**Walk-behind battery lifter with a telescopic boom and electric hoist**

**Who needs it**
- Glazing and fit-out firms and hire companies. Two people now carry windows, panels and pumps that are too heavy for them.

**What it must do**
- Carry 580 kg with the boom drawn in and 110 kg at full reach, tool included.
- Reach 1.6 m beyond its front wheels, with nothing on the floor under the load.
- Hold an upright tool with its centre at 3.1 m.
- Tip the tool 30° back and 85° forward from a level boom.
- Place a load sideways over 80 mm without manoeuvring.
- Drive at up to 6 km/h, steered by one person on foot.
- Hold on a 3 % slope with full load.
- Work a 10-hour day of short lifts, then recharge overnight from a mains socket.

**Limits**
- Pass a 900 × 2000 mm doorway and fit a goods lift 2.8 m deep, hoist fitted.
- Weigh 850 kg at most, and be liftable by crane.

**Must fit**
- Existing tools: two 16 mm cross pins, 144 mm apart vertically, on a tool 128 mm wide.

**Environment and standards**
- Building dust and splashes; level, finished floors, which must stay clean.
- Electrical safety to EN 1175, battery ventilation to EN 62485-3.

**Business**
- 60 machines a year.
- A middle-priced product: cost matters, but not ahead of safety and repair on site.
- We have a general fabrication and machining shop with coating and assembly. Regular suppliers provide castings, forgings, mouldings, extrusions, plating, electronics and drive components.

## Design

**A load that hangs outside the wheels**

The brief forbids legs under the load, so the machine must balance over its front axle. The hoist's rope hangs 665 mm ahead of that axle with the boom in and 2265 mm ahead with it out. Hoist and bracket weigh about 25 kg, which leaves 555 kg and 85 kg on the hook.

I estimate 725 kg for the machine, with its centre of mass 700 mm behind the front axle. Boom in, the rear wheel keeps (725 × 700 − 555 × 665) / 1220 = 113 kg. Between the end ratings a load chart falls through 430 kg at 200 mm of extension, 330 at 400, 240 at 700 and 170 at 1100, which should leave about 100 kg on that wheel throughout.

Ten steel plates, about 228 kg together, hang beside the column. They supply some 250 kg·m of the 507 available; without them the machine tips. A single casting would need a pattern and a crane to fit. A 20 mm laser-cut plate weighs about 23 kg and has a hand grip.

**Reach without a tail in the operator's chest**

One sliding stage would need 1386 mm of stroke to meet the reach, plus about 360 mm of overlap. Its 1.75 m tube would end about 1.68 m behind the front axle, over the tiller and at chest height. Two stages of 700 and 900 mm keep every tube under 1.4 m.

The tubes are S355 hollow sections of 120, 100 and 80 mm, all with 5 mm walls. With the boom in, the hook load bends the inner tube at its support by 555 × 9.81 × 0.69 = 3.8 kN·m. That is about 115 MPa, a third of yield.

The tubes slide on 16 acetal pads with stainless shims, which take up tube scatter and wear. Welded collars close the notched mouths, where I estimate up to 17 kN on one pad.

The collar plates under the upper and lower pads are 15 mm thick. As a plain beam, 125 mm between the collar's sides and loaded over the pad's 60 mm, the outer boom's plate bears 17 × (125 / 4 − 60 / 8) = 404 N·m. Across its two screw holes 44 mm of width are left, which gives about 245 MPa; 8 mm plates would see 860, far past the yield of 355. The lower actuator lies 6 mm below the plate and 1.6 mm below its screw heads.

**A column that makes room for the steered wheel**

The boom pivot lies 1092 mm behind the front axle. A vertical column there would stand inside the drive plate's 180 mm turning radius. Leaning it 15° puts its foot 269 mm further forward. It is a 180 × 120 × 8 tube, welded to two 150 × 50 × 5 rails.

The lift actuators push the boom up from the deck, so the column is mainly pulled. With the boom 50° up they lift the pivot with about 18 kN and push it rearward with 8. That bends the column's foot by 8 × 1.005 − 18 × 0.269 = 3.2 kN·m, which is under 30 MPa.

**Lifting without oil**

Hydraulics would be compact but could drip on finished floors. Electric actuators with self-locking screws hold the load when power fails.

- **Lift:** the level boom needs 555 × 9.81 × 1.757 = 9.6 kN·m for the load and about 1.4 for itself. One 20 kN actuator on its 455 mm lever gives 9.1, so there are two, giving 18.2. At 50° up the lever shrinks to 274 mm: 11 kN·m against about 7.1.
- **Telescopes:** at 50° up, the weight along the boom is 681 × 9.81 × sin 50° = 5.1 kN. Pad friction adds roughly 2 kN. Each actuator gives 10.
- **Tilt:** an actuator in the nose turns the tool through rockers and curved links. With the boom at 50° and the hoist level, 555 × 9.81 × 0.355 / 0.124 = 15.6 kN, plus the hoist's own weight, against 20.
- **Side shift:** the chassis slides on a 40 mm axle, pushed by 4.5 kN. At a bush friction of 0.2 the loaded front end resists with about 2.3 kN.

**One driven wheel, and a catch for tipping**

A bought 1000 W wheel unit gives 80 N·m on a 150 mm radius, or 533 N. Rolling resistance at 2 % of 1280 kg is 251 N.

The steering post can slide 4.5 mm in its head tube. If the rear unloads too far, the frame rises off the wheel unit and a switch signals overload. Load pins under the lift actuators are the first guard.

Two folding stabilisers spread the machine to about 1.5 m. Their rollers ride 52 mm above the floor and catch a sideways tip. If a roller snags under the drive's peak push of 1600 N, its locking plunger sees 1600 × 495 / 60 = 13 kN. That is 66 MPa of shear in a 16 mm pin.

**Made sixty times a year**

That volume pays for no moulds or press tools. Most flat pieces are laser-cut, and sheet boxes and ducts are also bent. Tubes are sawn and drilled; bosses, hubs and shafts are turned. Pin holes are reamed in line after welding, because weld shrinkage would put them out of line. The frame and booms are powder-coated, the linkage zinc-plated. Most pins and the axle are 42CrMo4.

We buy the actuators, wheels, hoist, batteries, tiller head, switches and connectors. The control board is our own layout, with six motor bridges.

**Leads across two telescopes**

The boom's leads climb the column in a duct and loop beside the pivot with slack for the full lift. Most follow the outer boom into an energy chain that ends on the nose. The upper telescope's actuator moves with the middle tube, so its lead has a small chain of its own. A plug on the nose and two hitch pins free the hoist for other tools.

**Assembly and service**

1. Weld, bore and coat the frame; press in bushes and wipers.
2. Fit the axle, stabilisers and wheels, then the drive and tiller.
3. Add ducts, ballast, control box and battery box.
4. Build the boom on a bench, hoist it on and pin it.
5. Fit the lift actuators, leads and hoist, then proof-load.

The batteries lie under a lid with two knobs. Mouth pads are shimmed from the front once their screws, and the keepers of the upper and lower ones, are off. The lower pads' screws can be reached only with the lower actuator's strap and rod pin out and its front end swung down. That frees the middle tube to slide, so the boom must be level and unloaded.

**Check against the brief**

- 580 kg and 110 kg, tool included: met by calculation, for balance, actuators, tubes and collar plates; the proof load must show that the collar plates hold.
- Reach: met, 1.81 m > 1.6 m beyond the wheels.
- Height: met, 1102 + 3002 sin 50° + 112 cos 50° = 3.47 m > 3.1 m.
- Tilt: range met, 34° > 30° back and 98° > 85° forward; for the load, see below.
- Sideways: met, 100 mm > 80 mm.
- Speed: met, 6.0 km/h; the controller is to creep at 2 km/h when loaded, raised or extended. One person steers by the tiller; its force at a standstill is to be measured.
- 3 % slope: not met yet. The braked wheel carries little weight: to hold 1280 × 9.81 × 0.03 = 377 N, its 113 kg need a friction of 0.34, and more with the load downhill, which dust or water can deny. Before release the front wheels must get a parking brake that sets only at a standstill, lest it pitch the load forward, and that keeps its torque off the side-shift actuator; the hold must be tested.
- 10-hour day: not met. A mean 140 W takes 1400 of the batteries' nominal 1440 Wh, so age or cold will cut it short. With a fifth kept in reserve and a fifth lost to age, it takes 1400 / 0.8 / 0.8 = 2188 Wh. Two 100 Ah batteries hold 2400, under a tenth more, so the 140 W must be measured before box, vents and mass are worked out again for them.
- Overnight charge: the day's 58 Ah at 8 A is 7.3 h plus the final taper; to be tested.
- Doorway and lift: met, 760 < 900 wide, 1700 < 2000 high, 2.49 < 2.8 m long.
- Mass: met, 725 kg estimated; the 125 kg left must cover the larger batteries and the front brake, both of which the model still lacks.
- Crane: three eyes. The whole machine on the nose eye gives about 170 MPa in the nose plates; to be proof-loaded.
- Tools: met, same pins, with 130 mm between the ears.
- Clean floors: to be tested for tyre marks; the front tyres are non-marking, and the drive tyre must be ordered so too; there is no hydraulic oil to drip.
- Dust and splashes: to be tested.
- EN 1175 and EN 62485-3: posts are booted and the box has about 12 cm² of vent each way; to be tested.
- 60 a year: no dedicated moulds or dies, but the shop's hours per machine must still be worked out.
- Cost: not costed; the parts list must be priced before release.
- Repair on site: not shown. Actuators are pinned and plugged, mouth pads screwed; changing them with hand tools must be tried.

Three more weak spots stay open. Full extension takes about 145 s and a full lift about 93 s; if the buyer finds that too slow, faster actuators are needed. At 98° forward the tilt has only 1.26 kN·m. That holds 580 kg only within 1.26 / (0.58 × 9.81) = 0.22 m of the pivot, measured level, so the load chart must cover tilt too. From the highest position the hook stops about 0.6 m above the floor; whether it needs a longer rope is also to be asked. 


design.py (build123d, millimetres) builds the pieces and their assembly, and ends with product, the parts list, where each made piece names the folder of its shop programs. Its other words: bodies: what moves as one, the first standing still; joins: how the copies of a body hold; joints: a tree, each at 0 in the pose drawn; stops: copies that meet at the end of a range; loops: pins that close a linkage; couples: gears, screws, belts and cables; followers: pushed along until they touch; rolls: how it runs on the floor; cables: drawn only; order: each copy with the way it comes from, and how far; show: about six seconds of the product at work; along: threaded on before the wire is fixed; yearly: how many are made in a year; spec: the ratings, loads, sizes and flows of such a product; turn: leaves its place by turning; drives: what moves each axis; tools: tool points with their payload. Part 1 of 6:

FILE: design.py
import math

from build123d import *


# x runs rearward from the front axle. A pair is (x, z); places on the boom hold for a level boom, drawn in.
SIDES = (-1, 1)
FIT, POST_FIT, AXLE_FIT = 0.05, 0.1, 0.2  # running clearance, off the shaft; the post's leaves room for its chrome, the axle's for its bending too
EDGE = 1  # lead-in chamfer
EDGE_BREAK = 0.3  # on the cut edges that a hand meets: small pieces are tumbled and large plates chamfered on the mill; it is drawn where it is handwork
CLEAR = {3: 3.4, 4: 4.5, 5: 5.5, 6: 6.6, 8: 9, 10: 11, 12: 13.5}  # ISO 273
PITCH = {3: 0.5, 4: 0.7, 5: 0.8, 6: 1, 8: 1.25, 10: 1.5, 12: 1.75}
CORE = {3: 2.5, 4: 3.3, 5: 4.2, 6: 5, 8: 6.8, 10: 8.5, 12: 10.2}  # ISO 2306
BOLT_HOLE = 10.2  # close fit for the M10 cross bolts
SHEET, HEAVY_SHEET, PLATE = 2, 3, 10
PANEL_HOLE, PANEL_THREAD, PANEL_NUT_H = 22.3, 22, 6  # IEC 60947-5-1
CLINCH_HOLE, STANDOFF_HOLE = 8.7, 4.2  # for self-clinching M6 nuts and M3 standoffs
RIVET_NUT_HOLE, RIVET_NUT_BODY, RIVET_NUT_NECK, RIVET_NUT_HEAD, RIVET_NUT_L, RIVET_NUT_THREAD = 6, 5.9, 4.7, (9, 1), 10, 4.5  # blind rivet nut M4

LIFT, LIFT_RANGE = 7, (-17, 50)
OUT_1, STROKE_1 = 690, 700
OUT_2, STROKE_2 = 770, 900
TILT, TILT_RANGE = 7, (-34, 98)  # forward is positive
SHIFT, LOCK, SPREAD = 50, 90, 90

# Chassis
WHEELBASE = 1220
RAIL_H, RAIL_W, RAIL_WALL, RAIL_Y = 150, 50, 5, 175
FLOOR_Z, RAIL_FRONT, KNEE_X, KNEE = 97, -145, 705, 45
RAIL_TOP, RAIL_Z, CHASSIS_Y = FLOOR_Z + RAIL_H, FLOOR_Z + RAIL_H / 2, RAIL_Y + RAIL_W / 2
FRONT_PLATE_T = 8
DECK_T, DECK_FRONT, DECK_Y = 5, 205, 182
DECK_Z = RAIL_TOP + DECK_T
CABLE_HOLE, BATTERY_CABLE_HOLE, DECK_CABLE_HOLE = 44, (388, -60), (660, 0)
MAINS_HOLE, MAINS_HOLE_AT, FRAME_EARTH_X = 16, (392, 132), 110
FLOOR_X, FLOOR_Y, FLOOR_SCREWS_X = (130, 700), 190, (150, 400, 680)
FOOT_BAR = (50, 330, 35)
LUG_R, LUG_H = 18, 25

# Column, in its own frame: origin at the boom pivot, z up along it
PIVOT, LEAN = (1092, 1102), 15
COLUMN_D, COLUMN_W, COLUMN_WALL = 180, 120, 8
COLUMN_L = (PIVOT[1] - FLOOR_Z) / math.cos(math.radians(LEAN))
HEAD_W, HEAD_FROM = 114.8, -85  # narrower than the tube, so that the cheeks pass
BOSS_D, PIVOT_PIN_D, PIVOT_BUSH = 56, 35, (35, 39, 26, 47)
COLUMN_PORT, FRONT_PORT_Z, DRIVE_PORT_Z, TILLER_PORT_Z = 30, -955, -745, -385
DUCT_TOP, FRONT_DUCT, SIDE_DUCT, SIDE_DUCT_X = -180, (80, 28, 365), (45, 22, 520), 51.5
DUCT_LUG, DUCT_SCREWS_Z = (17, 24, 8), (-265, -460)

# Rear beam and ballast
BEAM_H, BEAM_Z, TAIL_X = 200, 537, 1412
EYE_R, EYE_HOLE, REAR_EYE_Z = 40, 40, 682
BALLAST_T, BALLAST_COUNT, BALLAST_Y = 20, 5, 96
BALLAST_RODS_X, BALLAST_ROD_Z, BALLAST_ROD_D, BALLAST_SEAT_D, BALLAST_PLAY = (939, 1290), 531, 50, 30, 0.6
BALLAST_TOP, BALLAST_WAIST, BALLAST_FOOT, BALLAST_BACK, BALLAST_LOBE = 626, 395, 275, 78, 178
BALLAST_GRIP, BALLAST_GRIP_AT = (182, 30), (1094, 596)
BALLAST_SHORT = 3  # the rods end inside the stack, so that the retainers clamp it
RETAINER_D, RETAINER_T, RETAINER_TAP = 40, 8, 22

# Front axle
AXLE_Z, AXLE_D = 200, 40
AXLE_BUSH, WIPER = (40, 44, 20), (40, 48, 5)  # (bore, outside, length); the bushes are short, so that the bent axle doesn't cock in them
AXLE_BOSS_L, AXLE_BOSS_OUT = 60, 205
TYRE_D, TYRE_W, WIDTH = 400, 105, 760
WHEEL_Y = (WIDTH - TYRE_W) / 2
RIM_R, RIM_DISC_T, WHEEL_PCD = 118, 5, 100
WHEEL_BEARING, BEARING_GRIP = (30, 55, 13), 0.02  # 6006 in an N7 seat
HUB_Y, HUB_L, HUB_D, HUB_FLANGE_D, HUB_FLANGE_T, HUB_FACE = 272, 78, 68, 126, 14, 63
SHIFT_BLOCK, SHIFT_LUG_FOOT, SHIFT_OVERRUN = (60, 36, 70), 28, 6  # at full stroke the block stays this far off the boss
SHIFT_BLOCK_Y = AXLE_BOSS_L - AXLE_BOSS_OUT + SHIFT_OVERRUN + SHIFT + SHIFT_BLOCK[1] / 2
SHIFT_FOOT_Y, SHIFT_PLATE = 178, (64, 40, 15)  # the actuator is pinned at both ends, and follows the axle
SHIFT_Z = RAIL_TOP + SHIFT_PLATE[2] + LUG_H

# Front cover
COVER_FRONT, COVER_BOTTOM, COVER_KNEE, COVER_R, COVER_REAR = -155, 94, 222, 227, 211
COVER_FRONT_SCREW, COVER_SIDE_SCREW = (175, 123), (210, 116)
COVER_PLAY, COVER_SPACER_D = 1.5, 16  # room for the weldment's scatter; only the spacers on the springy rear tabs touch the rails
COVER_Y = CHASSIS_Y + COVER_PLAY
GUARD_R, GUARD_FROM, GUARD_TO, GUARD_TIP, GUARD_Y = 231.5, 108, 36, 25, 324

# Battery box
BOX_X, BOX_W, BOX_H, LID_H, LID_GAP = (212, 420), 500, 228, 22, 0.6
BOX_MID = sum(BOX_X) / 2
KNOB_DROP = 11
POSTS_X, POSTS_Y, BATTERY_POST_D, BOOT, BOOT_SLEEVE = 48, 70, 18, (28, 25), (13, 24)  # a boot covers each post with its lug and bolt, EN 1175
BATTERY, BATTERY_X, BATTERY_GAP, BATTERY_PLAY, POST_H = (138, 229, 195), 289, 20, 0.5, 14
TIE_BOLTS_X, TIE_PLATE, TIE_ROD_L, BOX_SCREWS = (BATTERY_X - 20, BATTERY_X + 20), (70, 76, 5), 240, ((386, -105), (386, 105))
ISOLATOR_AT = (0, 425)  # (y, z) on the rear wall
INLET_AT, INLET_CUT, INLET_SCREWS, EARTH_AT = (MAINS_HOLE_AT[1], 335), (27.5, 32, 2), 40, (187, 335)  # cut-out for an IEC 60320 C14 inlet with fuse
INLET_COVER, INLET_COVER_AT, INLET_COVER_SCREWS, CORD_GRIP_L = (116, 70, 48), (154, 335), ((-49, -26), (49, 26)), 18
FUSE_AT, CONTROL_FUSE_AT, CONTACTOR_AT, UNIT_SCREWS = (110, 425), (-66, 390), (-150, 360), 44
VENT, VENTS_Y, VENTS_Z = (60, 5), (-200, -130, -60, 10), (274, 455)  # 12 cm2 in and out for the charging gas, EN 62485-3
CHART, CHART_Y = (140, 130, 1), -165
CHARGER, CHARGER_AT, CONTROLLER, CONTROLLER_AT = (95, 160, 60), (115, 358), (150, 110, 50), (-100, 382)  # on the front wall, under the cover
BREAKERS, BREAKERS_AT, FOOT, FOOT_T = (50, 100, 40), (25, 387), 14, 4  # each unit has a foot above and below

# Control box, in the column's frame
CONTROL_W, CONTROL_H, CONTROL_Z, CONTROL_DEPTH, CONTROL_LID = 280, 226, -665, 115, 45
CONTROL_RIM, GASKET_W, GASKET_T, GASKET_INSET = 10, 7, 2, 3  # the foam is 3 thick until the lid presses it
CONTROL_BASE = CONTROL_DEPTH - GASKET_T - 2 * SHEET
SPACER_D, SPACER_L, SPACER_GRID = 16, 16, (160, 72)
LID_SCREW_AT, LID_SCREW_PITCH, SELECTOR_UP = 78, 160, 72
GLAND_PITCH, GLAND_ROWS, GLAND_D = 20, (52, 24), 20
BOARD, BOARD_UP, STANDOFF_H = (254, 170, 1.6), 17, 23
BOARD_HOLES = [(x, -54) for x in (-90, -40, 30, 100)] + [(x, 79) for x in (-100, 0, 100)]
REMOTE, REMOTE_AT, REMOTE_SLOPE, REMOTE_Y = (170, 72, 40), (1095, 1115), 40, 184
REMOTE_ARM, REMOTE_ARM_FOOT, REMOTE_SCREWS_Z = (40, 5), -190, (-175, -150)
REMOTE_CLIP = (50, -340)

# Steering
DRIVE_D, DRIVE_W = 300, 86
DISC_D, DISC_T, DISC_Z = 360, 15, 312
THRUST_BEARING, THRUST_BALL, THRUST_BALLS = (40, 60, 13), 7.144, 19  # 51108
POST_D, POST_SUNK, POST_TAP = 40, 5, 20
POST_COLLAR_D, POST_SHOULDER_Z, POST_FILLET, THRUST_RING_T = 60, 339, 3, 12  # the collar passes through the plate, with a fillet weld of 8 above it and one of 5 below
HEAD_TUBE_Z, HEAD_TUBE_TOP, HEAD_TUBE_D, HEAD_TUBE_BORE = POST_SHOULDER_Z + THRUST_RING_T + THRUST_BEARING[2], 670, 60, 42
STEERING_BUSH = (40, 44, 40)
CUP_Z, CUP_D, CUP_PLAY, CUP_LAP, CUP_WIPER = 341, 76, 0.5, 8, (60, 68, 5)  # the greased housing of the 51108; its wiper stays on the thrust ring when the post drops
STOP_Z, STOP_T, STOP_R, PEG_D, PEG_L, PEG_AT = HEAD_TUBE_Z + CUP_LAP, 8, 74, 22, 56, 60
DRIVE_BOLTS, DRIVE_CABLE_AT = (160, 124), (-60, 115)
HOOP, HOOP_Z, HOOP_BAR = (296, 176), 52, (25, 6)
HANGER_W, HANGER_Y, HANGER_FOOT, HANGER_SCREW = 22, 58, 42, 122
TILLER_Z, TILLER_D, TILLER_W, TILLER_T, TILLER_HUB_L = 708, 67, 60, 5, 60
TILLER_NECK, TILLER_R1, TILLER_RISE, TILLER_R2, TILLER_TURN, TILLER_END = 52, 107, 25, 165, 62, 75
STOP_BUTTON_BACK, SPIGOT_L, SPIGOT_SCREWS, TILLER_PORT_D = 48, 26, 30, 12
SPIGOT_PLAY, SPIGOT_LEAD = 0.4, 2  # a side, for the welded arm's shrinkage and its coat
SENSOR_T, SENSOR_SHELF_Z, SENSOR_FOOT, SENSOR_FOOT_Z, SENSOR_SCREW = 6, 788, (84, 110), -300, (30, 42)
SWITCH, SWITCH_Z, SWITCH_SCREWS, SENSOR_TIP_Z = (30, 30, 82), 815, (20, 68), 775
SWITCH_PRESSED = 3  # the bolt is set to hold the plunger in by this much, and lets it out when the rear wheel unloads and the post drops
POST_DROP = TILLER_Z - TILLER_D / 2 - HEAD_TUBE_TOP

# Stabilisers, in their own frame: z along the hinge
LEG_HINGE, LEG_CANT = (322, 245, 165), 9
LEG, LEG_WALL, LEG_L, LEG_END_T, LEG_BLOCK_Z = 50, 5, 457, 16, (-27, 35)
LEG_PLAY, LOCK_R, LOCK_BLOCK, LOCK_PIN_D, LOCK_TRAVEL, LOCK_PLAY = 0.5, 60, (33, 36, 38), 16, 16, 1  # the pin holds a spread leg against the drive's whole push
LOCK_THREAD, LOCK_PITCH, LOCK_REACH, LOCK_STOP_L = 24, 2, 92, 24
ROLLER_D, ROLLER_W, ROLLER_HUB, ROLLER_AXLE = 82, 35, (30, 4.5), (16, 40)  # the spread legs ride clear of the floor, and catch a tip
LOCK_GUSSET, LOCK_GUSSETS_X = (20, 16, 8), (-78, 30)  # (from the hinge, height, thickness)

# Pins and lined bushes: (bore, outside, length, flange)
BIG_PIN, BIG_BUSH = 25, (25, 28, 21.5, 35)
PIN, PIN_END, PIN_PLAY, GROOVE_D, GROOVE_W, LINK_BUSH = 16, 4, 1, 15.2, 1.1, (16, 18, 10)  # groove: DIN 471
EYE_W, FORK_W = 30, 31
ACTUATOR_BOSS_D = 32
LOAD_PIN_HEAD, LOAD_PIN_LEAD = (26, 12, 22), 12  # (width, height over the axis, length); its flat lies on the foot bar and clocks it
LOAD_PIN_NECK = (22, 7)  # it bears on the lug above the fillet weld, and keeps the head beyond the weld's toe

# Actuators: (pin to pin drawn in, stroke, rod diameter, rod end beyond the tube)
LIFT_ACTUATOR, LOWER_ACTUATOR, UPPER_ACTUATOR = (825, 500, 35, 45), (947, STROKE_1, 30, 28), (1148, STROKE_2, 30, 28)
TILT_ACTUATOR, SHIFT_ACTUATOR = (596, 320, 30, 28), (220, 2 * SHIFT, 30, 28)  # the tilt's end switches lie 1 degree outside its range
SHIFT_EYE_Y = SHIFT_FOOT_Y - SHIFT_ACTUATOR[0] - SHIFT
TUBE, GEAR_FROM, GEAR_TO, GEAR_R, MOTOR_OFF, MOTOR_R, MOTOR_TO, SHORT_MOTOR_TO = 48, 24, 62, 30, 72, 38, 248, 170
NUT_D, NUT_L, LEAD_AT, LEAD_L = 40, 14, 42, 60
MOTOR_CAP, MOTOR_BEVELS, TUBE_CAP, PLUG_THREAD = 14, (28, 12), (52, 14), (18, 10)
MOTOR_SEAM, MOTOR_SEAMS = 2, (0, 30, 150, 180)  # width, and degrees round the case
LIFT_FOOT, LIFT_Y, SADDLE_PIN = (557, DECK_Z + FOOT_BAR[2] + LUG_H), 123, (653, 1281)
LOWER_EYE, UPPER_ROD_EYE, TILT_EYE = (965, 1155), (30, 1391), (616, 1476)
LOWER_ROD_EYE = (LOWER_EYE[0] - LOWER_ACTUATOR[0], LOWER_EYE[1])
UPPER_EYE = (UPPER_ROD_EYE[0] + UPPER_ACTUATOR[0], UPPER_ROD_EYE[1])
TRUNNION_X, TRUNNION_L, JAW_T, CLAMP_T, CLAMP_PITCH, TRUNNION_PLAY = 300, 120, 15, 12, 48, 0.5
JAW_SUNK, JAW_PLAY, JAW_TAP = 2, 0.3, 9  # each jaw lies in a seat in the profile's side, whose shoulders take the thrust
JAW_GAP = 1  # under the upper plate, so that its screws squeeze the profile
TRUNNION_W, JAW_Y = TUBE + 2 * (JAW_T - JAW_SUNK), (TUBE + JAW_T) / 2 - JAW_SUNK
TRUNNION_PIN_D, TRUNNION_PIN_IN, TRUNNION_KEEPER, TRUNNION_SCREWS = 20, 13, (50, 38, 5), 36

# Boom tubes: (side, x of the mouth, x of the tail)
BOOM_Z, BOOM_WALL, MOUTH = 1260, 5, 30
OUTER_TUBE, MIDDLE_TUBE, INNER_TUBE = (120, 102, 1311), (100, 27, 1295), (80, -64, 1285)
SLANT = math.tan(math.radians(MOUTH))
COLLAR_L, COLLAR_SIDE_T, COLLAR_T = 60, 5, 15  # the plates bear the pads' load as plain beams
# Each mouth pad lies on its collar, in a notch of the tube's wall, and two screws pin it; their tips stay 4.7 or more under its face.
PAD_L, PAD_T, PAD_HOLE, PAD_PLAY, NOTCH_R = 52, 8.7, 8.2, 0.25, 6
FLAT_PAD, SIDE_PAD = (60, 24), (72, 60)  # (width, pitch of the screws)
PAD_KEEPER, PAD_KEEPER_SCREWS, PAD_KEEPER_TAP = (58, 16, 5), (36, 4), 13  # it closes the notch of each pad that carries the boom, and takes the drag
SHIM_T = 1
TAIL_PAD, TAIL_PAD_SPIGOT, TAIL_PAD_PITCH, TAIL_PAD_AT = (80, 60, 3.7), 20, 40, 45  # as wide as the inner tube's flat, so that it bears by the webs
SEAM_GROOVE = (16, 2.2)  # in each tail pad, for the bead inside the welded tube; that seam lies in a side wall, where the pads hardly wear
CHEEK_R, CHEEK_TOP, CHEEK_TIP, CHEEK_CORNER = 76, 149, -323, 20
KEEPER_R, KEEPER_T, KEEPER_SCREW = (26, 15), 6, (8, 32)
SADDLE_T, SADDLE_W, SADDLE_Z, SADDLE_NOTCH, SADDLE_SCREW, SADDLE_SINK = 35, 336, (1262, 1342), (35, 1302), (16, 60), (26, 10)
STRAP_PLAY = 2  # all round the actuator, which the strap only catches
STRAP_X, STRAP_W, STRAP_GAP, STRAP_BLOCK = 165, 30, 4, (30, TUBE + 2 * STRAP_PLAY, 18)
BOOM_EYE_X, BOOM_EYE_H, CAP_T = 1293, 52, 5
CHAIN_Y, TRAY_X, TRAY_Y, TRAY, TRAY_BRACKET_X, TRAY_BRACKET = -92, (310, 860), -79, (80, 14), 410, (30, 100)
CHAIN_D, CHAIN_END, CHAIN_FLOOR, CHAIN_END_SCREWS = 28, (50, 42, 34), 6, 30
CHAIN_START_X, CHAIN_FINISH_X, CHAIN_BEND_X = 338, 590, 1165
SMALL_CHAIN_D, SMALL_CHAIN_END, SMALL_CHAIN_SCREWS, SMALL_CHAIN_Y = 16, (36, 24, 22), 20, -56  # for the upper actuator's lead
SMALL_START_X, SMALL_FINISH_X, SMALL_BEND_X, CARRIER_BAR, CARRIER_SCREWS = 520, 820, 900, (36, 72, 5), 56
CLIP, BOOM_CLIPS, CHEEK_CLIP = (30, 38, 8), ((450, 1229),), (833, 1228)
ARM_Z, ARM_KNEE_X, ARM_END_X = (1368, 1414), (215, 190), 355

# Nose and tilt linkage
TOOL_PIVOT, ROCKER_PIVOT, ROCKER_L, LINK_L, LINK_BOW, LINK_W = (-310, 1214), (-116, 1249), 256, 320, 40, 44
CRANK, SPARE_CRANK = (-56, 133), (-23, 143)  # from the tool pivot
NOSE_W, NOSE_R, NOSE_HEEL_X, NOSE_THROAT_Z, NOSE_TAIL_X, NOSE_TAIL_Z = 100, 54, -50, 1368, (215, 200, 672), (1437, 1502)
NOSE_T, NOSE_THROAT_R = 15, 120  # the tails bear twice the lifter's weight on the nose eye
NOSE_OUT = NOSE_W / 2 + NOSE_T
NOSE_CLIPS, NOSE_SLOPE = ((-149, 1294), (89, 1412), (405, 1462)), 24  # the second hole lies on the throat's neutral axis
TAIL_CLIP, EYE_CLIP_Z, P_CLIP_D, P_CLIP_W, P_CLIP_T, P_CLIP_ARM = (572, 1487), 1460, 6, 10, 1.2, 11  # for the tower's lead
SOCKET, SOCKET_AT, SOCKET_SCREWS, WINCH_PLUG_L = (40, 50, 42), (-175, 1210), 54, 50  # for the tool's leads
BRIDGE_L, BRIDGE_AT, NOSE_EYE_X, NOSE_EYE_H = 58, 38, 656, 22
EYE_TAB, EYE_TAB_Z, EYE_TAB_PLAY = 26, 1468, 0.6  # the eye is let into both nose plates
PIVOT_HUB_D, PIVOT_HUB_L, ROCKER_Y, ROCKER_R = 40, 96, 32, (35, 22)
LINK_Y, LINK_SPACER_D = 21, 20
TOWER_X, TOWER_Y, TOWER_D, TOWER_H, TOWER_SCREWS, TOWER_SCREW_Z = 327, 96, 52, 200, 26, 1474
CHAIN_BRACKET = (70, 58)

# Tool plate and winch, from the tool pivot
TOOL_FACE, TOOL_PLATE, TOOL_PINS, EAR_R = -104, (150, 172), ((-130, 72), (-130, -72)), 23
TOOL_TAB, TOOL_TAB_Z = (18, 8), 41  # the bracket's sides are let into the plate, and plug-welded
WINCH_AXIS, WINCH_DECK_Z, WINCH_DECK_X, WINCH_DECK_W, WINCH_DECK_T, WINCH_SIDE_Y = (-305, -50), 48, (-375, -175), 200, 12, 59
WINCH_RIB_X, WINCH_RIB_TIP = (-240, -365), 6  # the sides run on over the deck as ribs
DRUM_R, DRUM_FLANGE_R, DRUM_W, WINCH_FRAME_R, WINCH_FEET, ROPE_D = 50, 64, 106, 72, (76, 156), 7  # the rope breaks at five times its load, and lies in one layer
RELAY_BOX, RELAY_BOX_X, RELAY_SCREWS = (120, 100, 80), -285, 60
FAIRLEAD, FAIRLEAD_DROP = (30, 12, 10), 66  # width, slot, height
ROPE_OUT, ROPE_RANGE = 455, (-400, 2150)
HOOK_DROP, HOOK_R, HOOK_WIRE, SLING_D, SLING_R, SLING_L = 100, 26, 16, 26, 24, 430


# ---------------------------------------------------------------- sketching and placing

def polar(length, degrees):
    return Vector(length * math.cos(math.radians(degrees)), length * math.sin(math.radians(degrees)))


def minus(a, b):
    return a[0] - b[0], a[1] - b[1]


def heading(a, b):
    return math.degrees(math.atan2(b[1] - a[1], b[0] - a[0]))


def closed(turns):
    """A face from corners (start, middle, end); the middle is None at a sharp one."""
    edges = []
    for (start, middle, end), following in zip(turns, turns[1:] + turns[:1]):
        if middle is not None:
            edges.append(Edge.make_three_point_arc(start, middle, end))
        if (following[0] - end).length > 1e-6:
            edges.append(Edge.make_line(end, following[0]))
    face = Face(Wire(edges))
    return face if face.normal_at().Z > 0 else -face


def outline(*corners):
    """A face through corners (x, y), or (x, y, radius) where they are rounded."""
    turns = []
    for k, corner in enumerate(corners):
        here = Vector(corner[:2])
        back, on = ((Vector(corners[i % len(corners)][:2]) - here).normalized() for i in (k - 1, k + 1))
        if len(corner) == 2:
            turns.append((here, None, here))
            continue
        half, r = math.acos(back.dot(on)) / 2, corner[2]
        turns.append((here + back * (r / math.tan(half)), here + (back + on).normalized() * (r / math.sin(half) - r), here + on * (r / math.tan(half))))
    return closed(turns)


def hull(*circles):
    """A face whose edge runs anticlockwise round circles (x, y, radius); a negative radius is a hollow."""
    normals = [heading(a, b) - 90 + math.degrees(math.asin((a[2] - b[2]) / math.dist(a[:2], b[:2]))) for a, b in zip(circles, circles[1:] + circles[:1])]
    turns = []
    for (x, y, r), before, after in zip(circles, normals[-1:] + normals, normals):
        sweep = (after - before) % 360 if r > 0 else -((before - after) % 360)
        start, middle, end = (Vector(x, y) + polar(r, before + sweep * part) for part in (0, 0.5, 1))
        turns.append((start, middle if r else None, end))
    return closed(turns)


def stations(start, way, runs):
    """Place and heading at each end and middle of a line's runs: a length, or (degrees to the left, radius)."""
    found = [(Vector(start), way)]
    for run in runs:
        here, way = found[-1]
        for part in (0.5, 1):
            if isinstance(run, tuple):
                side = math.copysign(90, run[0])
                found.append((here + polar(run[1], way + side) - polar(run[1], way + side + run[0] * part), way + run[0] * part))
            else:
                found.append((here + polar(run * part, way), way))
    return found


def band(start, way, width, *runs):
    """A face of even width along a centre line: the section of a bent sheet."""
    found, edges = stations(start, way, runs), []
    rims = [[here + polar(side * width / 2, way + 90) for here, way in found] for side in SIDES]
    for rim in rims:
        for k, run in enumerate(runs):
            a, b, c = rim[2 * k:2 * k + 3]
            edges.append(Edge.make_three_point_arc(a, b, c) if isinstance(run, tuple) else Edge.make_line(a, c))
    face = Face(Wire(edges + [Edge.make_line(rims[0][i], rims[1][i]) for i in (0, -1)]))
    return face if face.normal_at().Z > 0 else -face


def channel(width, depth, t, r):
    """A U of these outer sizes, its back on y = 0, bent to the inner radius r."""
    leg, bend = depth - r - t, (90, r + t / 2)
    return band((t / 2 - width / 2, depth), -90, t, leg, bend, width - 2 * (r + t), bend, leg)


def holes(d, *points):
    with Locations(*points):
        Circle(d / 2, mode=Mode.SUBTRACT)


def box_section(w, h, wall):
    """EN 10219 hollow section."""
    RectangleRounded(w, h, 2 * wall)
    RectangleRounded(w - 2 * wall, h - 2 * wall, wall, mode=Mode.SUBTRACT)


def facing(point, way):
    return Location(Plane(point, z_dir=way))


def rod(d, point, way, length, mode=Mode.ADD):
    with Locations(facing(point, way)):
        Cylinder(d / 2, length, align=(Align.CENTER, Align.CENTER, Align.MIN), mode=mode)


def drill(d, point, way, depth):
    rod(d, point, way, depth, Mode.SUBTRACT)


def tap(d, point, way, depth):
    """A blind thread, with its core hole three pitches deeper."""
    drill(d, point, way, depth)
    drill(CORE[d], point, way, depth + 3 * PITCH[d])


def block(size, middle, r=0, mode=Mode.ADD):
    """A box about its middle, with upright edges of radius r."""
    face = Face.make_rect(size[0], size[1])
    face = face.fillet_2d(r, face.vertices()) if r else face
    extrude(Pos(middle) * Pos(0, 0, -size[2] / 2) * face, amount=size[2], mode=mode)


def cut_end(point, way):
    """Saws off all that lies beyond the point."""
    split(bisect_by=Plane(point, z_dir=way), keep=Keep.BOTTOM)


def brush(faces, t, but=()):
    """Breaks the long edges of a sheet's cut faces."""
    chamfer([edge for face in faces for edge in face.edges() if abs(edge.length - t) > 0.01 and edge not in but], EDGE_BREAK)


def brush_outline(faces):
    """Breaks the edges round a flat plate's faces."""
    chamfer([edge for face in faces for edge in face.outer_wire().edges()], EDGE_BREAK)


def tray(length, width, depth):
    """A sheet with four flanges bent up from z = 0."""
    for plane, across, along in ((Plane.XZ, length, width), (Plane.YZ, width, length)):
        extrude(plane * channel(across, depth, SHEET, SHEET), amount=along / 2 - 2 * SHEET - 1, both=True)
        for side in SIDES:  # above the bends the flanges close the corners
            extrude(plane * Pos(side * (across - SHEET) / 2, (depth + 3 * SHEET) / 2) * Face.make_rect(SHEET, depth - 3 * SHEET), amount=along / 2 - SHEET - 0.2, both=True)


def grid(x, y):
    return [(a * x / 2, b * y / 2) for a in SIDES for b in SIDES]


def at(pair, y=0):
    return Pos(pair[0], y, pair[1])


def across(pair, y, side):
    """At y on that side, with z pointing outward."""
    return at(pair, side * y) * Rot(-90 * side, 0, 0)


def toward(a, b, y=0):
    """At a, with x pointing to b."""
    return at(a, y) * Rot(0, -heading(a, b), 0)


def spot(frame, *point):
    return list((frame * Pos(*point)).position)


def aim(frame, *way):
    return list((frame * Pos(*way)).position - frame.position)


def seen(frame, pair):
    x, _, z = spot(frame, pair[0], 0, pair[1])
    return x, z


def meeting(a, from_a, b, from_b):
    """The point at these distances from a and b, to the right of the line from a to b."""
    gap = math.dist(a, b)
    corner = math.degrees(math.acos((from_a**2 + gap**2 - from_b**2) / (2 * from_a * gap)))
    return tuple(Vector(a) + polar(from_a, heading(a, b) - corner))[:2]


def column_x(z, off=0):
    """x at height z of a line that runs `off` behind the column's axis."""
    return PIVOT[0] + (z - PIVOT[1]) * math.tan(math.radians(LEAN)) + off / math.cos(math.radians(LEAN))


WORLD = Location()
COLUMN = at(PIVOT) * Rot(0, LEAN, 0)
CONTROL = COLUMN * Location(Plane((-COLUMN_D / 2 - SPACER_L, 0, CONTROL_Z), x_dir=(0, -1, 0), z_dir=(-1, 0, 0)))
STEER = Pos(WHEELBASE, 0, 0)
OUTER = at(PIVOT) * Rot(0, LIFT, 0) * at(PIVOT).inverse()
MIDDLE = OUTER * Pos(-OUT_1, 0, 0)
INNER = MIDDLE * Pos(-OUT_2, 0, 0)
TOOL = INNER * at(TOOL_PIVOT) * Rot(0, -TILT, 0)
LEGS = {side: Pos(LEG_HINGE[0], side * LEG_HINGE[1], LEG_HINGE[2]) * Rot(-side * LEG_CANT, 0, 0) for side in SIDES}
CRANK_PIN, ROCKER_FOOT, TILT_FOOT = seen(TOOL, CRANK), seen(INNER, ROCKER_PIVOT), seen(INNER, TILT_EYE)
ROCKER_PIN = meeting(ROCKER_FOOT, ROCKER_L, CRANK_PIN, LINK_L)
ROCKER, LINK = toward(ROCKER_FOOT, ROCKER_PIN), toward(CRANK_PIN, ROCKER_PIN)
LIFT_HEAD = seen(OUTER, SADDLE_PIN)
LIFTERS = {side: toward(LIFT_FOOT, LIFT_HEAD, side * LIFT_Y) * Rot(90 * side, 0, 0) for side in SIDES}
LOWER = OUTER * toward(LOWER_EYE, LOWER_ROD_EYE)
UPPER = MIDDLE * toward(UPPER_EYE, UPPER_ROD_EYE) * Rot(180, 0, 0)
TILTER = toward(TILT_FOOT, ROCKER_PIN) * Rot(180, 0, 0)
SHIFTER = Pos(0, SHIFT_FOOT_Y, SHIFT_Z) * Rot(0, 0, -90)
LIFT_OUT = math.dist(LIFT_FOOT, LIFT_HEAD) - LIFT_ACTUATOR[0]
TILT_OUT = math.dist(TILT_FOOT, ROCKER_PIN) - TILT_ACTUATOR[0]
TILLER_RUNS = (TILLER_NECK, (90, TILLER_R1), TILLER_RISE, (-TILLER_TURN, TILLER_R2), TILLER_END)
TILLER_TIP, TILLER_WAY = stations((0, 0), 0, TILLER_RUNS)[-1]
TILLER = STEER * Pos(0, 0, TILLER_Z)
HANDLE = TILLER * at(tuple(TILLER_TIP))
TIP = HANDLE * Rot(0, -TILLER_WAY, 0)
CRADLE = at(REMOTE_AT, REMOTE_Y) * Rot(0, REMOTE_SLOPE, 0)
ROPE_TOP = spot(TOOL, WINCH_AXIS[0] - DRUM_R, 0, WINCH_AXIS[1] - FAIRLEAD_DROP)
HOOK = Pos(*ROPE_TOP) * Pos(0, 0, -ROPE_OUT)
SLING_SEAT = SLING_R - SLING_D / 2 - HOOK_WIRE / 2
SLING = HOOK * Pos(0, 0, -HOOK_DROP - HOOK_R - SLING_SEAT)


# ---------------------------------------------------------------- frame

def rail(side):
    with BuildPart() as piece:
        with BuildSketch(Plane.YZ.offset(RAIL_FRONT)):
            box_section(RAIL_W, RAIL_H, RAIL_WALL)
        extrude(amount=KNEE_X - RAIL_FRONT + RAIL_W)
        cut_end((KNEE_X, 0, 0), polar(1, -KNEE / 2))
        drill(BOSS_D, (0, -RAIL_W / 2, AXLE_Z - RAIL_Z), (0, 1, 0), RAIL_W)
        drill(5, (COVER_SIDE_SCREW[0], RAIL_W / 2, COVER_SIDE_SCREW[1] - RAIL_Z), (0, -1, 0), RAIL_WALL + 4)
        for x in FLOOR_SCREWS_X:
            drill(5, (x, 0, -RAIL_H / 2), (0, 0, 1), RAIL_WALL)
        if side < 0:
            mirror(about=Plane.XZ, mode=Mode.REPLACE)
        else:
            drill(4, (FRAME_EARTH_X, 0, RAIL_H / 2), (0, 0, -1), RAIL_WALL)
    return piece.part


def make_left_rail():
    return rail(-1)


def make_right_rail():
    return rail(1)


TAPER_L = (RAIL_Y - COLUMN_W / 2) / math.sin(math.radians(KNEE))


def make_taper_rail():
    with BuildPart() as piece:
        with BuildSketch(Plane.YZ.offset(-RAIL_W)):
            box_section(RAIL_W, RAIL_H, RAIL_WALL)
        extrude(amount=TAPER_L + 2 * RAIL_W)
        cut_end((0, 0, 0), polar(-1, KNEE / 2))
        cut_end((TAPER_L, 0, 0), polar(1, KNEE - 90))
    return piece.part


def make_front_plate(brushed=True):
    with BuildPart() as piece:
        with BuildSketch(Plane.YZ):
            RectangleRounded(2 * CHASSIS_Y, COVER_KNEE - FLOOR_Z, 2 * RAIL_WALL, align=(Align.CENTER, Align.MIN))
            holes(5, *[(side * COVER_FRONT_SCREW[0], COVER_FRONT_SCREW[1] - FLOOR_Z) for side in SIDES])
        extrude(amount=-FRONT_PLATE_T)
        if brushed:
            brush_outline(piece.faces().filter_by(Plane.YZ))
    return piece.part


def make_deck():
    notch, gap = column_x(RAIL_TOP, -COLUMN_D / 2), COLUMN_W / 2 + 0.3
    half = [(DECK_FRONT, DECK_Y, 10), (KNEE_X + 3, DECK_Y, 20), (KNEE_X + 3 + DECK_Y - gap - 8, gap + 8), (KNEE_X + 3 + DECK_Y - gap - 8, gap), (notch, gap, 2 * COLUMN_WALL)]
    with BuildPart() as piece:
        with BuildSketch():
            add(outline(*half, *[(x, -y, *r) for x, y, *r in reversed(half)]))
            holes(CABLE_HOLE, BATTERY_CABLE_HOLE, DECK_CABLE_HOLE)
            holes(MAINS_HOLE, MAINS_HOLE_AT)
            holes(5, *BOX_SCREWS)
            holes(CLEAR[8], *[(x, 0) for x in TIE_BOLTS_X])
        extrude(amount=DECK_T)
    return piece.part


def make_floor_plate():
    with BuildPart() as piece:
        with BuildSketch():
            with Locations((sum(FLOOR_X) / 2, 0)):
                RectangleRounded(FLOOR_X[1] - FLOOR_X[0], 2 * FLOOR_Y, 10)
            holes(CLEAR[6], *[(x, side * RAIL_Y) for x in FLOOR_SCREWS_X for side in SIDES])  # a size up, for the weldment's scatter
        extrude(amount=-HEAVY_SHEET)
    return piece.part


def make_foot_bar():
    with BuildPart() as piece:
        Box(*FOOT_BAR, align=(Align.CENTER, Align.CENTER, Align.MIN))
        fillet(piece.edges().filter_by(Axis.Y, reverse=True), EDGE_BREAK)  # the ends are deburred by hand at the saw
    return piece.part


def make_actuator_lug():
    with BuildPart() as piece:
        with BuildSketch(Plane.XZ):
            add(hull((-LUG_R, -LUG_H, 0), (LUG_R, -LUG_H, 0), (0, 0, LUG_R)))
            holes(PIN, (0, 0))
        extrude(amount=PLATE / 2, both=True)
    return piece.part


def make_shift_plate():
    with BuildPart() as piece:
        Box(*SHIFT_PLATE, align=(Align.CENTER, Align.CENTER, Align.MIN))
    return piece.part


def sleeve(outside, bore, length, edge=EDGE):
    """A plain turned sleeve from z = 0 up, with all four edges broken."""
    with BuildPart() as piece:
        with BuildSketch():
            Circle(outside / 2)
            holes(bore, (0, 0))
        extrude(amount=length)
        chamfer(piece.edges().filter_by(GeomType.CIRCLE), edge)
    return piece.part


def make_axle_boss():
    with BuildPart() as piece:
        rod(BOSS_D, (0, 0, 0), (0, 0, 1), AXLE_BOSS_L)
        drill(AXLE_BUSH[1], (0, 0, 0), (0, 0, 1), AXLE_BOSS_L)
        drill(WIPER[1], (0, 0, 0), (0, 0, 1), WIPER[2])
        drill(WIPER[1], (0, 0, AXLE_BOSS_L), (0, 0, -1), WIPER[2])
        ends = piece.edges().filter_by(GeomType.CIRCLE).group_by(Axis.Z)
        chamfer(ends[0] + ends[-1], EDGE / 2)
    return piece.part


def make_pivot_boss():
    return sleeve(BOSS_D, PIVOT_BUSH[1], HEAD_W)


def make_box_spacer():
    return sleeve(SPACER_D, 6, SPACER_L, EDGE / 2)


BALLAST_ROD_AT = (BALLAST_ROD_Z - PIVOT[1]) / math.cos(math.radians(LEAN))
COLUMN_PORTS = ((-1, FRONT_PORT_Z), (1, DRIVE_PORT_Z), (1, TILLER_PORT_Z))


def make_column():
    with BuildPart() as piece:
        with BuildSketch(Plane.XY.offset(HEAD_FROM)):
            box_section(COLUMN_D, COLUMN_W, COLUMN_WALL)
        extrude(amount=-COLUMN_L)
        cut_end((0, 0, -COLUMN_L), (math.sin(math.radians(LEAN)), 0, -math.cos(math.radians(LEAN))))
        foot, *_, top = piece.faces().sort_by(Axis.Z)
        fillet(foot.edges() + top.edges(), EDGE_BREAK)  # the ends are deburred by hand at the saw
        drill(BALLAST_ROD_D, (0, -COLUMN_W / 2, BALLAST_ROD_AT), (0, 1, 0), COLUMN_W)
        for side, z in COLUMN_PORTS:
            drill(COLUMN_PORT, (side * COLUMN_D / 2, 0, z), (-side, 0, 0), COLUMN_WALL)
        for side in SIDES:
            drill(8, (COLUMN_D / 2, side * SENSOR_SCREW[0], SENSOR_FOOT_Z + SENSOR_SCREW[1]), (-1, 0, 0), COLUMN_WALL)
        for z in REMOTE_SCREWS_Z:
            drill(6, (0, COLUMN_W / 2, z), (0, -1, 0), COLUMN_WALL)
        drill(5, (REMOTE_CLIP[0], COLUMN_W / 2, REMOTE_CLIP[1]), (0, -1, 0), COLUMN_WALL)
    return piece.part


def make_head_plate():  # a plate welded onto the tube, which the saw can't round
    with BuildPart() as piece:
        with BuildSketch(Plane.XZ):
            add(hull((-COLUMN_D / 2, HEAD_FROM, 0), (COLUMN_D / 2, HEAD_FROM, 0), (0, 0, COLUMN_D / 2)))
            holes(BOSS_D + 0.2, (0, 0))
        extrude(amount=COLUMN_WALL / 2, both=True)
    return piece.part


def make_column_cap():
    r = (COLUMN_D - HEAVY_SHEET) / 2
    with BuildPart() as piece:
        with BuildSketch(Plane.XZ):
            add(band((r, HEAD_FROM), 90, HEAVY_SHEET, -HEAD_FROM, (180, r), -HEAD_FROM))
        extrude(amount=HEAD_W / 2 - COLUMN_WALL, both=True)
    return piece.part


def make_duct_lug():
    with BuildPart() as piece:
        with BuildSketch():
            add(outline((0, -DUCT_LUG[1] / 2), (DUCT_LUG[0], -DUCT_LUG[1] / 2, 4), (DUCT_LUG[0], DUCT_LUG[1] / 2, 4), (0, DUCT_LUG[1] / 2)))
            holes(5, (DUCT_LUG[0] / 2, 0))
        extrude(amount=-DUCT_LUG[2])
    return piece.part


BEAM_FRONT, BEAM_REAR = column_x(BEAM_Z, COLUMN_D / 2) - WHEELBASE, TAIL_X - PLATE - WHEELBASE


def make_rear_beam():
    with BuildPart() as piece:
        with BuildSketch(Plane.YZ.offset(BEAM_REAR)):
            box_section(COLUMN_W, BEAM_H, COLUMN_WALL)
        extrude(amount=BEAM_FRONT - BEAM_REAR - BEAM_H)
        cut_end((BEAM_FRONT, 0, 0), (-math.cos(math.radians(LEAN)), 0, math.sin(math.radians(LEAN))))
        drill(HEAD_TUBE_D, (0, 0, -BEAM_H / 2), (0, 0, 1), BEAM_H)
        drill(BALLAST_ROD_D, (BALLAST_RODS_X[1] - WHEELBASE, -COLUMN_W / 2, BALLAST_ROD_Z - BEAM_Z), (0, 1, 0), COLUMN_W)
    return piece.part


def make_rear_eye():
    y, top, bottom = COLUMN_W / 2, BEAM_Z + BEAM_H / 2 - REAR_EYE_Z, BEAM_Z - BEAM_H / 2 - REAR_EYE_Z
    r = 2 * COLUMN_WALL
    with BuildPart() as piece:
        with BuildSketch(Plane.YZ):
            add(hull((r - y, bottom + r, r), (y - r, bottom + r, r), (y - r, top, r), (0, 0, EYE_R), (r - y, top, r)))
            holes(EYE_HOLE, (0, 0))
        extrude(amount=-PLATE)
    return piece.part


def make_head_tube():
    length = HEAD_TUBE_TOP - HEAD_TUBE_Z
    with BuildPart() as piece:
        rod(HEAD_TUBE_D, (0, 0, 0), (0, 0, 1), length)
        drill(HEAD_TUBE_BORE, (0, 0, 0), (0, 0, 1), length)
        drill(STEERING_BUSH[1], (0, 0, 0), (0, 0, 1), STEERING_BUSH[2])
        drill(STEERING_BUSH[1], (0, 0, length), (0, 0, -1), WIPER[2] + STEERING_BUSH[2])
        drill(WIPER[1], (0, 0, length), (0, 0, -1), WIPER[2])
        ends = piece.edges().filter_by(GeomType.CIRCLE).group_by(Axis.Z)
        chamfer(ends[0] + ends[-1], EDGE)
    return piece.part


BALLS_Z = HEAD_TUBE_Z - THRUST_BEARING[2] / 2


def make_bearing_cup():
    with BuildPart() as piece:
        rod(CUP_D, (0, 0, 0), (0, 0, 1), STOP_Z - CUP_Z)
        drill(HEAD_TUBE_D + 0.2, (0, 0, 0), (0, 0, 1), STOP_Z - CUP_Z)
        drill(THRUST_BEARING[1] + 2 * CUP_PLAY, (0, 0, 0), (0, 0, 1), HEAD_TUBE_Z - CUP_Z)
        drill(CUP_WIPER[1], (0, 0, 0), (0, 0, 1), CUP_WIPER[2])
        ends = piece.edges().filter_by(GeomType.CIRCLE).group_by(Axis.Z)
        chamfer(ends[0] + ends[-1], EDGE / 2)
        drill(GREASE_NIPPLE_D, (-CUP_D / 2, 0, BALLS_Z - CUP_Z), (1, 0, 0), CUP_D / 4)  # for the grease nipple
    return piece.part


def make_steering_stop():
    with BuildPart() as piece:
        with BuildSketch():
            Circle(STOP_R)
            with Locations((-PEG_D / 2, 0)):
                Rectangle(2 * STOP_R, 2 * STOP_R, align=(Align.MIN, Align.CENTER), mode=Mode.SUBTRACT)
            Circle(PEG_AT - PEG_D / 2 - 4)
            holes(HEAD_TUBE_D + 0.2, (0, 0))
        extrude(amount=STOP_T)
    return piece.part


def shaft(d, length, seat=None, taps=(RETAINER_TAP, RETAINER_TAP), thread=10, cross=None):
    """A shaft about its middle. seat: (diameter, length) at both ends; taps: depths at -z and +z; cross: (diameter, z) of a cross hole."""
    with BuildPart() as piece:
        Cylinder(d / 2, length - 2 * seat[1] if seat else length)
        if seat:
            chamfer(piece.edges().filter_by(GeomType.CIRCLE), EDGE / 2)
            Cylinder(seat[0] / 2, length)
        ends = piece.edges().filter_by(GeomType.CIRCLE).group_by(Axis.Z)
        chamfer(ends[0] + ends[-1], EDGE)
        for side, depth in zip(SIDES, taps):
            if depth:
                tap(thread, (0, 0, side * length / 2), (0, 0, -side), depth)
        if cross:
            drill(cross[0], (-d, 0, cross[1]), (1, 0, 0), 2 * d)
    return piece.part


BALLAST_OUT = BALLAST_Y + BALLAST_COUNT * BALLAST_T


def make_ballast_rod():
    return shaft(BALLAST_ROD_D, 2 * (BALLAST_OUT - BALLAST_SHORT), seat=(BALLAST_SEAT_D, BALLAST_OUT - BALLAST_SHORT - BALLAST_Y))


def make_ballast_plate(brushed=True):
    origin = (BALLAST_RODS_X[0], BALLAST_ROD_Z)
    toe, step = column_x(BALLAST_FOOT, -BALLAST_BACK), (BALLAST_WAIST - BALLAST_FOOT) * math.tan(math.radians(LEAN))
    corners = [(toe, BALLAST_FOOT, 20), (toe + BALLAST_LOBE, BALLAST_FOOT, 15), (toe + BALLAST_LOBE + step, BALLAST_WAIST, 125),
               (TAIL_X, BALLAST_WAIST, 20), (TAIL_X, BALLAST_TOP, 20), (column_x(BALLAST_TOP, -BALLAST_BACK), BALLAST_TOP, 20)]
    with BuildPart() as piece:
        with BuildSketch(Plane.XZ):
            add(outline(*[(*minus(c, origin), c[2]) for c in corners]))
            holes(BALLAST_SEAT_D + BALLAST_PLAY, (0, 0))
            with Locations((BALLAST_RODS_X[1] - origin[0], 0)):
                SlotCenterToCenter(4, BALLAST_SEAT_D + BALLAST_PLAY, mode=Mode.SUBTRACT)
            with Locations(minus(BALLAST_GRIP_AT, origin)):
                SlotOverall(*BALLAST_GRIP, mode=Mode.SUBTRACT)
        extrude(amount=BALLAST_T / 2, both=True)
        if brushed:
            chamfer([edge for face in piece.faces().filter_by(Plane.XZ) for edge in face.edges()], EDGE_BREAK)
    return piece.part


def make_retainer():
    head, r, hole = 11.2, RETAINER_D / 2, CLEAR[10] / 2  # countersink for ISO 10642 M10
    with BuildPart() as piece:
        with BuildSketch(Plane.XZ):
            add(outline((hole, 0), (r, 0), (r, RETAINER_T - EDGE), (r - EDGE, RETAINER_T), (head, RETAINER_T), (hole, RETAINER_T - head + hole)))
        revolve(axis=Axis.Z)
    return piece.part


# ---------------------------------------------------------------- stabilisers

BIG_FLANGE = (BIG_BUSH[1] - BIG_BUSH[0]) / 2
LEG_LOW, LEG_HIGH = LEG_BLOCK_Z[0] - BIG_FLANGE - LEG_PLAY, LEG_BLOCK_Z[1] + BIG_FLANGE + LEG_PLAY
LOCK_Z = LEG_HIGH + PLATE / 2


def to_rail(z):
    """From the canted hinge to the rail's face, at height z on the hinge."""
    cant = math.radians(LEG_CANT)
    return (LEG_HINGE[1] - CHASSIS_Y + z * math.sin(cant)) / math.cos(cant)


def make_lock_plate():
    back, stop, reach, tip = to_rail(LEG_HIGH), LOCK_BLOCK[1] / 2, LOCK_REACH, -LOCK_R - LOCK_STOP_L
    with BuildPart() as piece:
        with BuildSketch():
            add(outline((-reach, back), (-reach, -10, 20), (-reach / 2, tip, 20), (-stop, tip, 3), (-stop, stop), (reach, stop, 5), (reach, back)))
            Circle(LOCK_R)
            with Locations((0, back)):
                Rectangle(4 * reach, LOCK_R, align=(Align.CENTER, Align.MIN), mode=Mode.SUBTRACT)
            with PolarLocations(LOCK_R, 2, start_angle=-SPREAD, angular_range=2 * SPREAD):
                SlotOverall(2 * LOCK_TRAVEL + LOCK_PIN_D, LOCK_PIN_D + LOCK_PLAY, mode=Mode.SUBTRACT)
            holes(BIG_PIN, (0, 0))
        extrude(amount=PLATE / 2, both=True)
    return piece.part


def make_lock_gusset():
    toe, h, t = LOCK_GUSSET
    foot, head = to_rail(LEG_HIGH + PLATE), to_rail(LEG_HIGH + PLATE + h)
    with BuildPart() as piece:
        with BuildSketch(Plane.YZ):
            add(outline((toe, 0), (foot, 0), (head, h), (head - t, h), (toe, h / 4)))
        extrude(amount=t / 2, both=True)
    return piece.part


def make_hinge_plate():
    back, r = to_rail(LEG_LOW - PLATE), 38
    with BuildPart() as piece:
        with BuildSketch():
            add(hull((0, 0, r), (r + 5, back, 0), (-r - 5, back, 0)))
            holes(BIG_PIN, (0, 0))
        extrude(amount=PLATE / 2, both=True)
    return piece.part


def bored_block(size, middle, bore, cross=None):
    """A sawn block with a bore along z through the origin."""
    with BuildPart() as piece:
        block(size, middle)
        drill(bore, (0, 0, middle[2] - size[2] / 2), (0, 0, 1), size[2])
        chamfer(piece.edges().filter_by(GeomType.CIRCLE), EDGE)
        if cross:
            drill(cross, (-size[0] / 2, 0, 0), (1, 0, 0), size[0])
    return piece.part


def make_leg_block():
    return bored_block((LEG, LEG, LEG_BLOCK_Z[1] - LEG_BLOCK_Z[0]), (0, 0, sum(LEG_BLOCK_Z) / 2), BIG_BUSH[1])


def make_leg_tube():
    with BuildPart() as piece:
        with BuildSketch(Plane.YZ.offset(LEG / 2)):
            box_section(LEG, LEG, LEG_WALL)
        extrude(amount=LEG_L)
        cut_end((LEG_L, 0, 0), (math.cos(math.radians(LEG_CANT)), 0, math.sin(math.radians(LEG_CANT))))
    return piece.part


def make_leg_end():
    with BuildPart() as piece:
        with BuildSketch():
            RectangleRounded(LEG + 8, LEG + 8, 12)
            holes(12, (0, 0))
        extrude(amount=LEG_END_T)
    return piece.part


def make_lock_block():
    with BuildPart() as piece:
        block(LOCK_BLOCK, (LOCK_BLOCK[0] / 2, 0, LEG / 2 + LOCK_BLOCK[2] / 2 - LOCK_Z))
        drill(LOCK_THREAD, (0, 0, 0), (1, 0, 0), LOCK_BLOCK[0])
    return piece.part


def make_roller():
    with BuildPart() as piece:
        rod(ROLLER_D, (0, 0, 0), (0, 0, 1), ROLLER_W)
        chamfer(piece.edges().filter_by(GeomType.CIRCLE), 3)
        rod(ROLLER_HUB[0], (0, 0, 0), (0, 0, -1), ROLLER_HUB[1])
        drill(ROLLER_AXLE[0] + 0.5, (0, 0, ROLLER_W), (0, 0, -1), ROLLER_AXLE[1])
    return piece.part


LEG_PIN_L = LEG_HIGH - LEG_LOW + 2 * PLATE + PIN_PLAY

def make_leg_pin():
    return shaft(BIG_PIN - FIT, LEG_PIN_L)


# ---------------------------------------------------------------- front axle

def make_axle():
    return shaft(AXLE_D - AXLE_FIT, 2 * (HUB_Y + HUB_L) - 1, seat=(WHEEL_BEARING[0], HUB_L - 0.5), cross=(BOLT_HOLE, SHIFT_BLOCK_Y))


def make_shift_block():
    w, length, h = SHIFT_BLOCK
    return bored_block((w, h, length), (0, 0, 0), AXLE_D, cross=BOLT_HOLE)


def make_shift_lug():  # it leans out over the axle boss
    heel, foot = SHIFT_BLOCK_Y - SHIFT_BLOCK[1] / 2 - SHIFT_EYE_Y, AXLE_Z + SHIFT_BLOCK[2] / 2 - SHIFT_Z
    with BuildPart() as piece:
        with BuildSketch(Plane.YZ):
            add(hull((heel, foot, 0), (heel + SHIFT_LUG_FOOT, foot, 0), (0, 0, LUG_R)))
            holes(PIN, (0, 0))
        extrude(amount=PLATE / 2, both=True)
    return piece.part


def make_hub():
    _, seat, width = WHEEL_BEARING
    with BuildPart() as piece:
        rod(HUB_D, (0, 0, 0), (0, 0, 1), HUB_L)
        rod(HUB_FLANGE_D, (0, 0, HUB_FACE), (0, 0, -1), HUB_FLANGE_T)
        drill(seat - 5, (0, 0, 0), (0, 0, 1), HUB_L)
        drill(seat - BEARING_GRIP, (0, 0, 0), (0, 0, 1), width)
        drill(seat - BEARING_GRIP, (0, 0, HUB_L), (0, 0, -1), width)
        rims = piece.edges().filter_by(GeomType.CIRCLE)
        chamfer(rims.group_by(Axis.Z)[0] + rims.group_by(Axis.Z)[-1] + rims.group_by(SortBy.RADIUS)[-1], EDGE / 2)
        with Locations((0, 0, HUB_FACE)), PolarLocations(WHEEL_PCD / 2, 4, start_angle=45):
            Hole(12 / 2)
    return piece.part


def make_bearing_spacer():
    return sleeve(36, WHEEL_BEARING[0] + 0.5, HUB_L - 2 * WHEEL_BEARING[2], EDGE / 2)


# ---------------------------------------------------------------- covers and boxes

def make_cover_skin(brushed=True):
    r = COVER_R - SHEET / 2
    with BuildPart() as piece:
        with BuildSketch(Plane.XZ):
            add(band((SHEET / 2, 0), 90, SHEET, COVER_KNEE - COVER_BOTTOM, (-90, r), COVER_REAR - COVER_FRONT - COVER_R))
        extrude(amount=COVER_Y, both=True)
        if brushed:
            brush([piece.faces().sort_by(Axis.Z)[0], piece.faces().sort_by(Axis.X)[-1]], SHEET)
        for side in SIDES:
            drill(CLEAR[6], (0, side * COVER_FRONT_SCREW[0], COVER_FRONT_SCREW[1] - COVER_BOTTOM), (1, 0, 0), SHEET)  # a size up, for the weldment's scatter
    return piece.part


def make_cover_side(brushed=True):
    top, tab = COVER_KNEE + COVER_R, (COVER_SIDE_SCREW[0] + 10, COVER_SIDE_SCREW[1] + 14)
    with BuildPart() as piece:
        with BuildSketch(Plane.XZ):
            add(outline((COVER_FRONT, COVER_BOTTOM), (tab[0], COVER_BOTTOM, 3), (*tab, 3), (COVER_REAR, tab[1]), (COVER_REAR, top), (COVER_FRONT, top, COVER_R)))
            add(hull((0, 0, BOSS_D / 2 + 7), (0, AXLE_Z, BOSS_D / 2 + 7)), mode=Mode.SUBTRACT)
            holes(CLEAR[6], COVER_SIDE_SCREW)
        extrude(amount=SHEET / 2, both=True)
        if brushed:
            brush(piece.faces() - piece.faces().filter_by(Axis.Y), SHEET)
    return piece.part


def make_cover_spacer():
    with BuildPart() as piece:
        with BuildSketch():
            Circle(COVER_SPACER_D / 2)
            holes(CLEAR[6], (0, 0))
        extrude(amount=COVER_PLAY)
    return piece.part


def make_mudguard(brushed=True):
    width = GUARD_Y - COVER_Y - SHEET
    start = polar(GUARD_R, 90 + (GUARD_FROM - GUARD_TO) / 2) - polar(GUARD_TIP, (GUARD_FROM - GUARD_TO) / 2)
    with BuildPart() as piece:
        with BuildSketch(Plane.XZ):
            add(band(start, (GUARD_FROM - GUARD_TO) / 2, HEAVY_SHEET, GUARD_TIP, (GUARD_TO - GUARD_FROM, GUARD_R), GUARD_TIP))
        extrude(amount=-width)
        corners = piece.edges().filter_by(lambda e: abs(e.length - HEAVY_SHEET) < 0.01).group_by(Axis.Y)[-1]
        fillet(corners, GUARD_TIP - 4)
        if brushed:
            rim = piece.faces().filter_by(lambda face: abs(min(edge.length for edge in face.edges()) - HEAVY_SHEET) < 0.01)
            brush(rim.sort_by(Axis.Y)[1:], HEAVY_SHEET)
    return piece.part


def make_battery_tub():
    with BuildPart() as piece:
        with BuildSketch(Plane.YZ):
            add(channel(BOX_W, BOX_H, HEAVY_SHEET, HEAVY_SHEET))
        extrude(amount=(BOX_X[1] - BOX_X[0]) / 2 - HEAVY_SHEET, both=True)
        for d, places in ((CLEAR[5], BOX_SCREWS), (CLEAR[8], [(x, 0) for x in TIE_BOLTS_X]), (CABLE_HOLE, [BATTERY_CABLE_HOLE]), (MAINS_HOLE, [MAINS_HOLE_AT])):
            for x, y in places:
                drill(d, (x - BOX_MID, y, 0), (0, 0, 1), HEAVY_SHEET)
        drill(CLINCH_HOLE, (0, -BOX_W / 2, BOX_H - KNOB_DROP), (0, 1, 0), BOX_W)
    return piece.part


def box_wall():
    return outline((-BOX_W / 2, 0, 2 * HEAVY_SHEET), (BOX_W / 2, 0, 2 * HEAVY_SHEET), (BOX_W / 2, BOX_H), (-BOX_W / 2, BOX_H))


def feet(size):
    return grid(size[0] - FOOT, size[1] - FOOT)


UNIT_HOLES = [(y + a, z + b) for size, (y, z) in ((CONTROLLER, CONTROLLER_AT), (BREAKERS, BREAKERS_AT), (CHARGER, CHARGER_AT)) for a, b in feet(size)]
REAR_WALL_HOLES = [(y + side * UNIT_SCREWS / 2, z) for y, z in (ISOLATOR_AT, FUSE_AT, CONTACTOR_AT, CONTROL_FUSE_AT) for side in SIDES] + [
    (INLET_COVER_AT[0] + y, INLET_COVER_AT[1] + z) for y, z in INLET_COVER_SCREWS]


def make_battery_box_front(brushed=True):
    with BuildPart() as piece:
        with BuildSketch(Plane.YZ):
            add(box_wall())
            holes(5, *[minus(place, (0, DECK_Z)) for place in UNIT_HOLES])
        extrude(amount=HEAVY_SHEET)
        if brushed:
            brush_outline(piece.faces().filter_by(Plane.YZ))
    return piece.part


def make_battery_box_rear(brushed=True):
    with BuildPart() as piece:
        with BuildSketch(Plane.YZ):
            add(box_wall())
            holes(24, minus(ISOLATOR_AT, (0, DECK_Z)))
            holes(4, minus(EARTH_AT, (0, DECK_Z)))
            with Locations(minus(INLET_AT, (0, DECK_Z))):
                RectangleRounded(*INLET_CUT, mode=Mode.SUBTRACT)
            holes(3, *[(INLET_AT[0] + side * INLET_SCREWS / 2, INLET_AT[1] - DECK_Z) for side in SIDES])
            holes(CLEAR[5], *[minus(place, (0, DECK_Z)) for place in REAR_WALL_HOLES])
            with Locations(*[(y, z - DECK_Z) for y in VENTS_Y for z in VENTS_Z]):
                SlotOverall(*VENT, mode=Mode.SUBTRACT)
        extrude(amount=-HEAVY_SHEET)
        if brushed:
            brush_outline(piece.faces().filter_by(Plane.YZ))
    return piece.part


LID = (BOX_X[1] - BOX_X[0] + 2 * (SHEET + LID_GAP), BOX_W + 2 * (SHEET + LID_GAP))
LID_Z = DECK_Z + BOX_H + 2 * SHEET


def make_battery_lid(brushed=True):
    with BuildPart() as piece:
        tray(*LID, LID_H + SHEET)
        if brushed:  # but for the slits inside the corners, where no brush or finger gets in
            slits = piece.edges().filter_by(Axis.Z).filter_by(lambda edge: abs(edge.center().X) < (LID[0] - SHEET) / 2 and abs(edge.center().Y) < (LID[1] - SHEET) / 2)
            brush(piece.faces().filter_by(GeomType.PLANE).filter_by(lambda face: face.area < max(LID) * SHEET), SHEET, but=slits)
        drill(CLEAR[6], (0, -LID[1] / 2, KNOB_DROP + 2 * SHEET), (0, 1, 0), LID[1])
    return piece.part


def make_chart_plate():
    with BuildPart() as piece:
        with BuildSketch():
            RectangleRounded(CHART[0], CHART[1], 6)
        extrude(amount=CHART[2])
    return piece.part
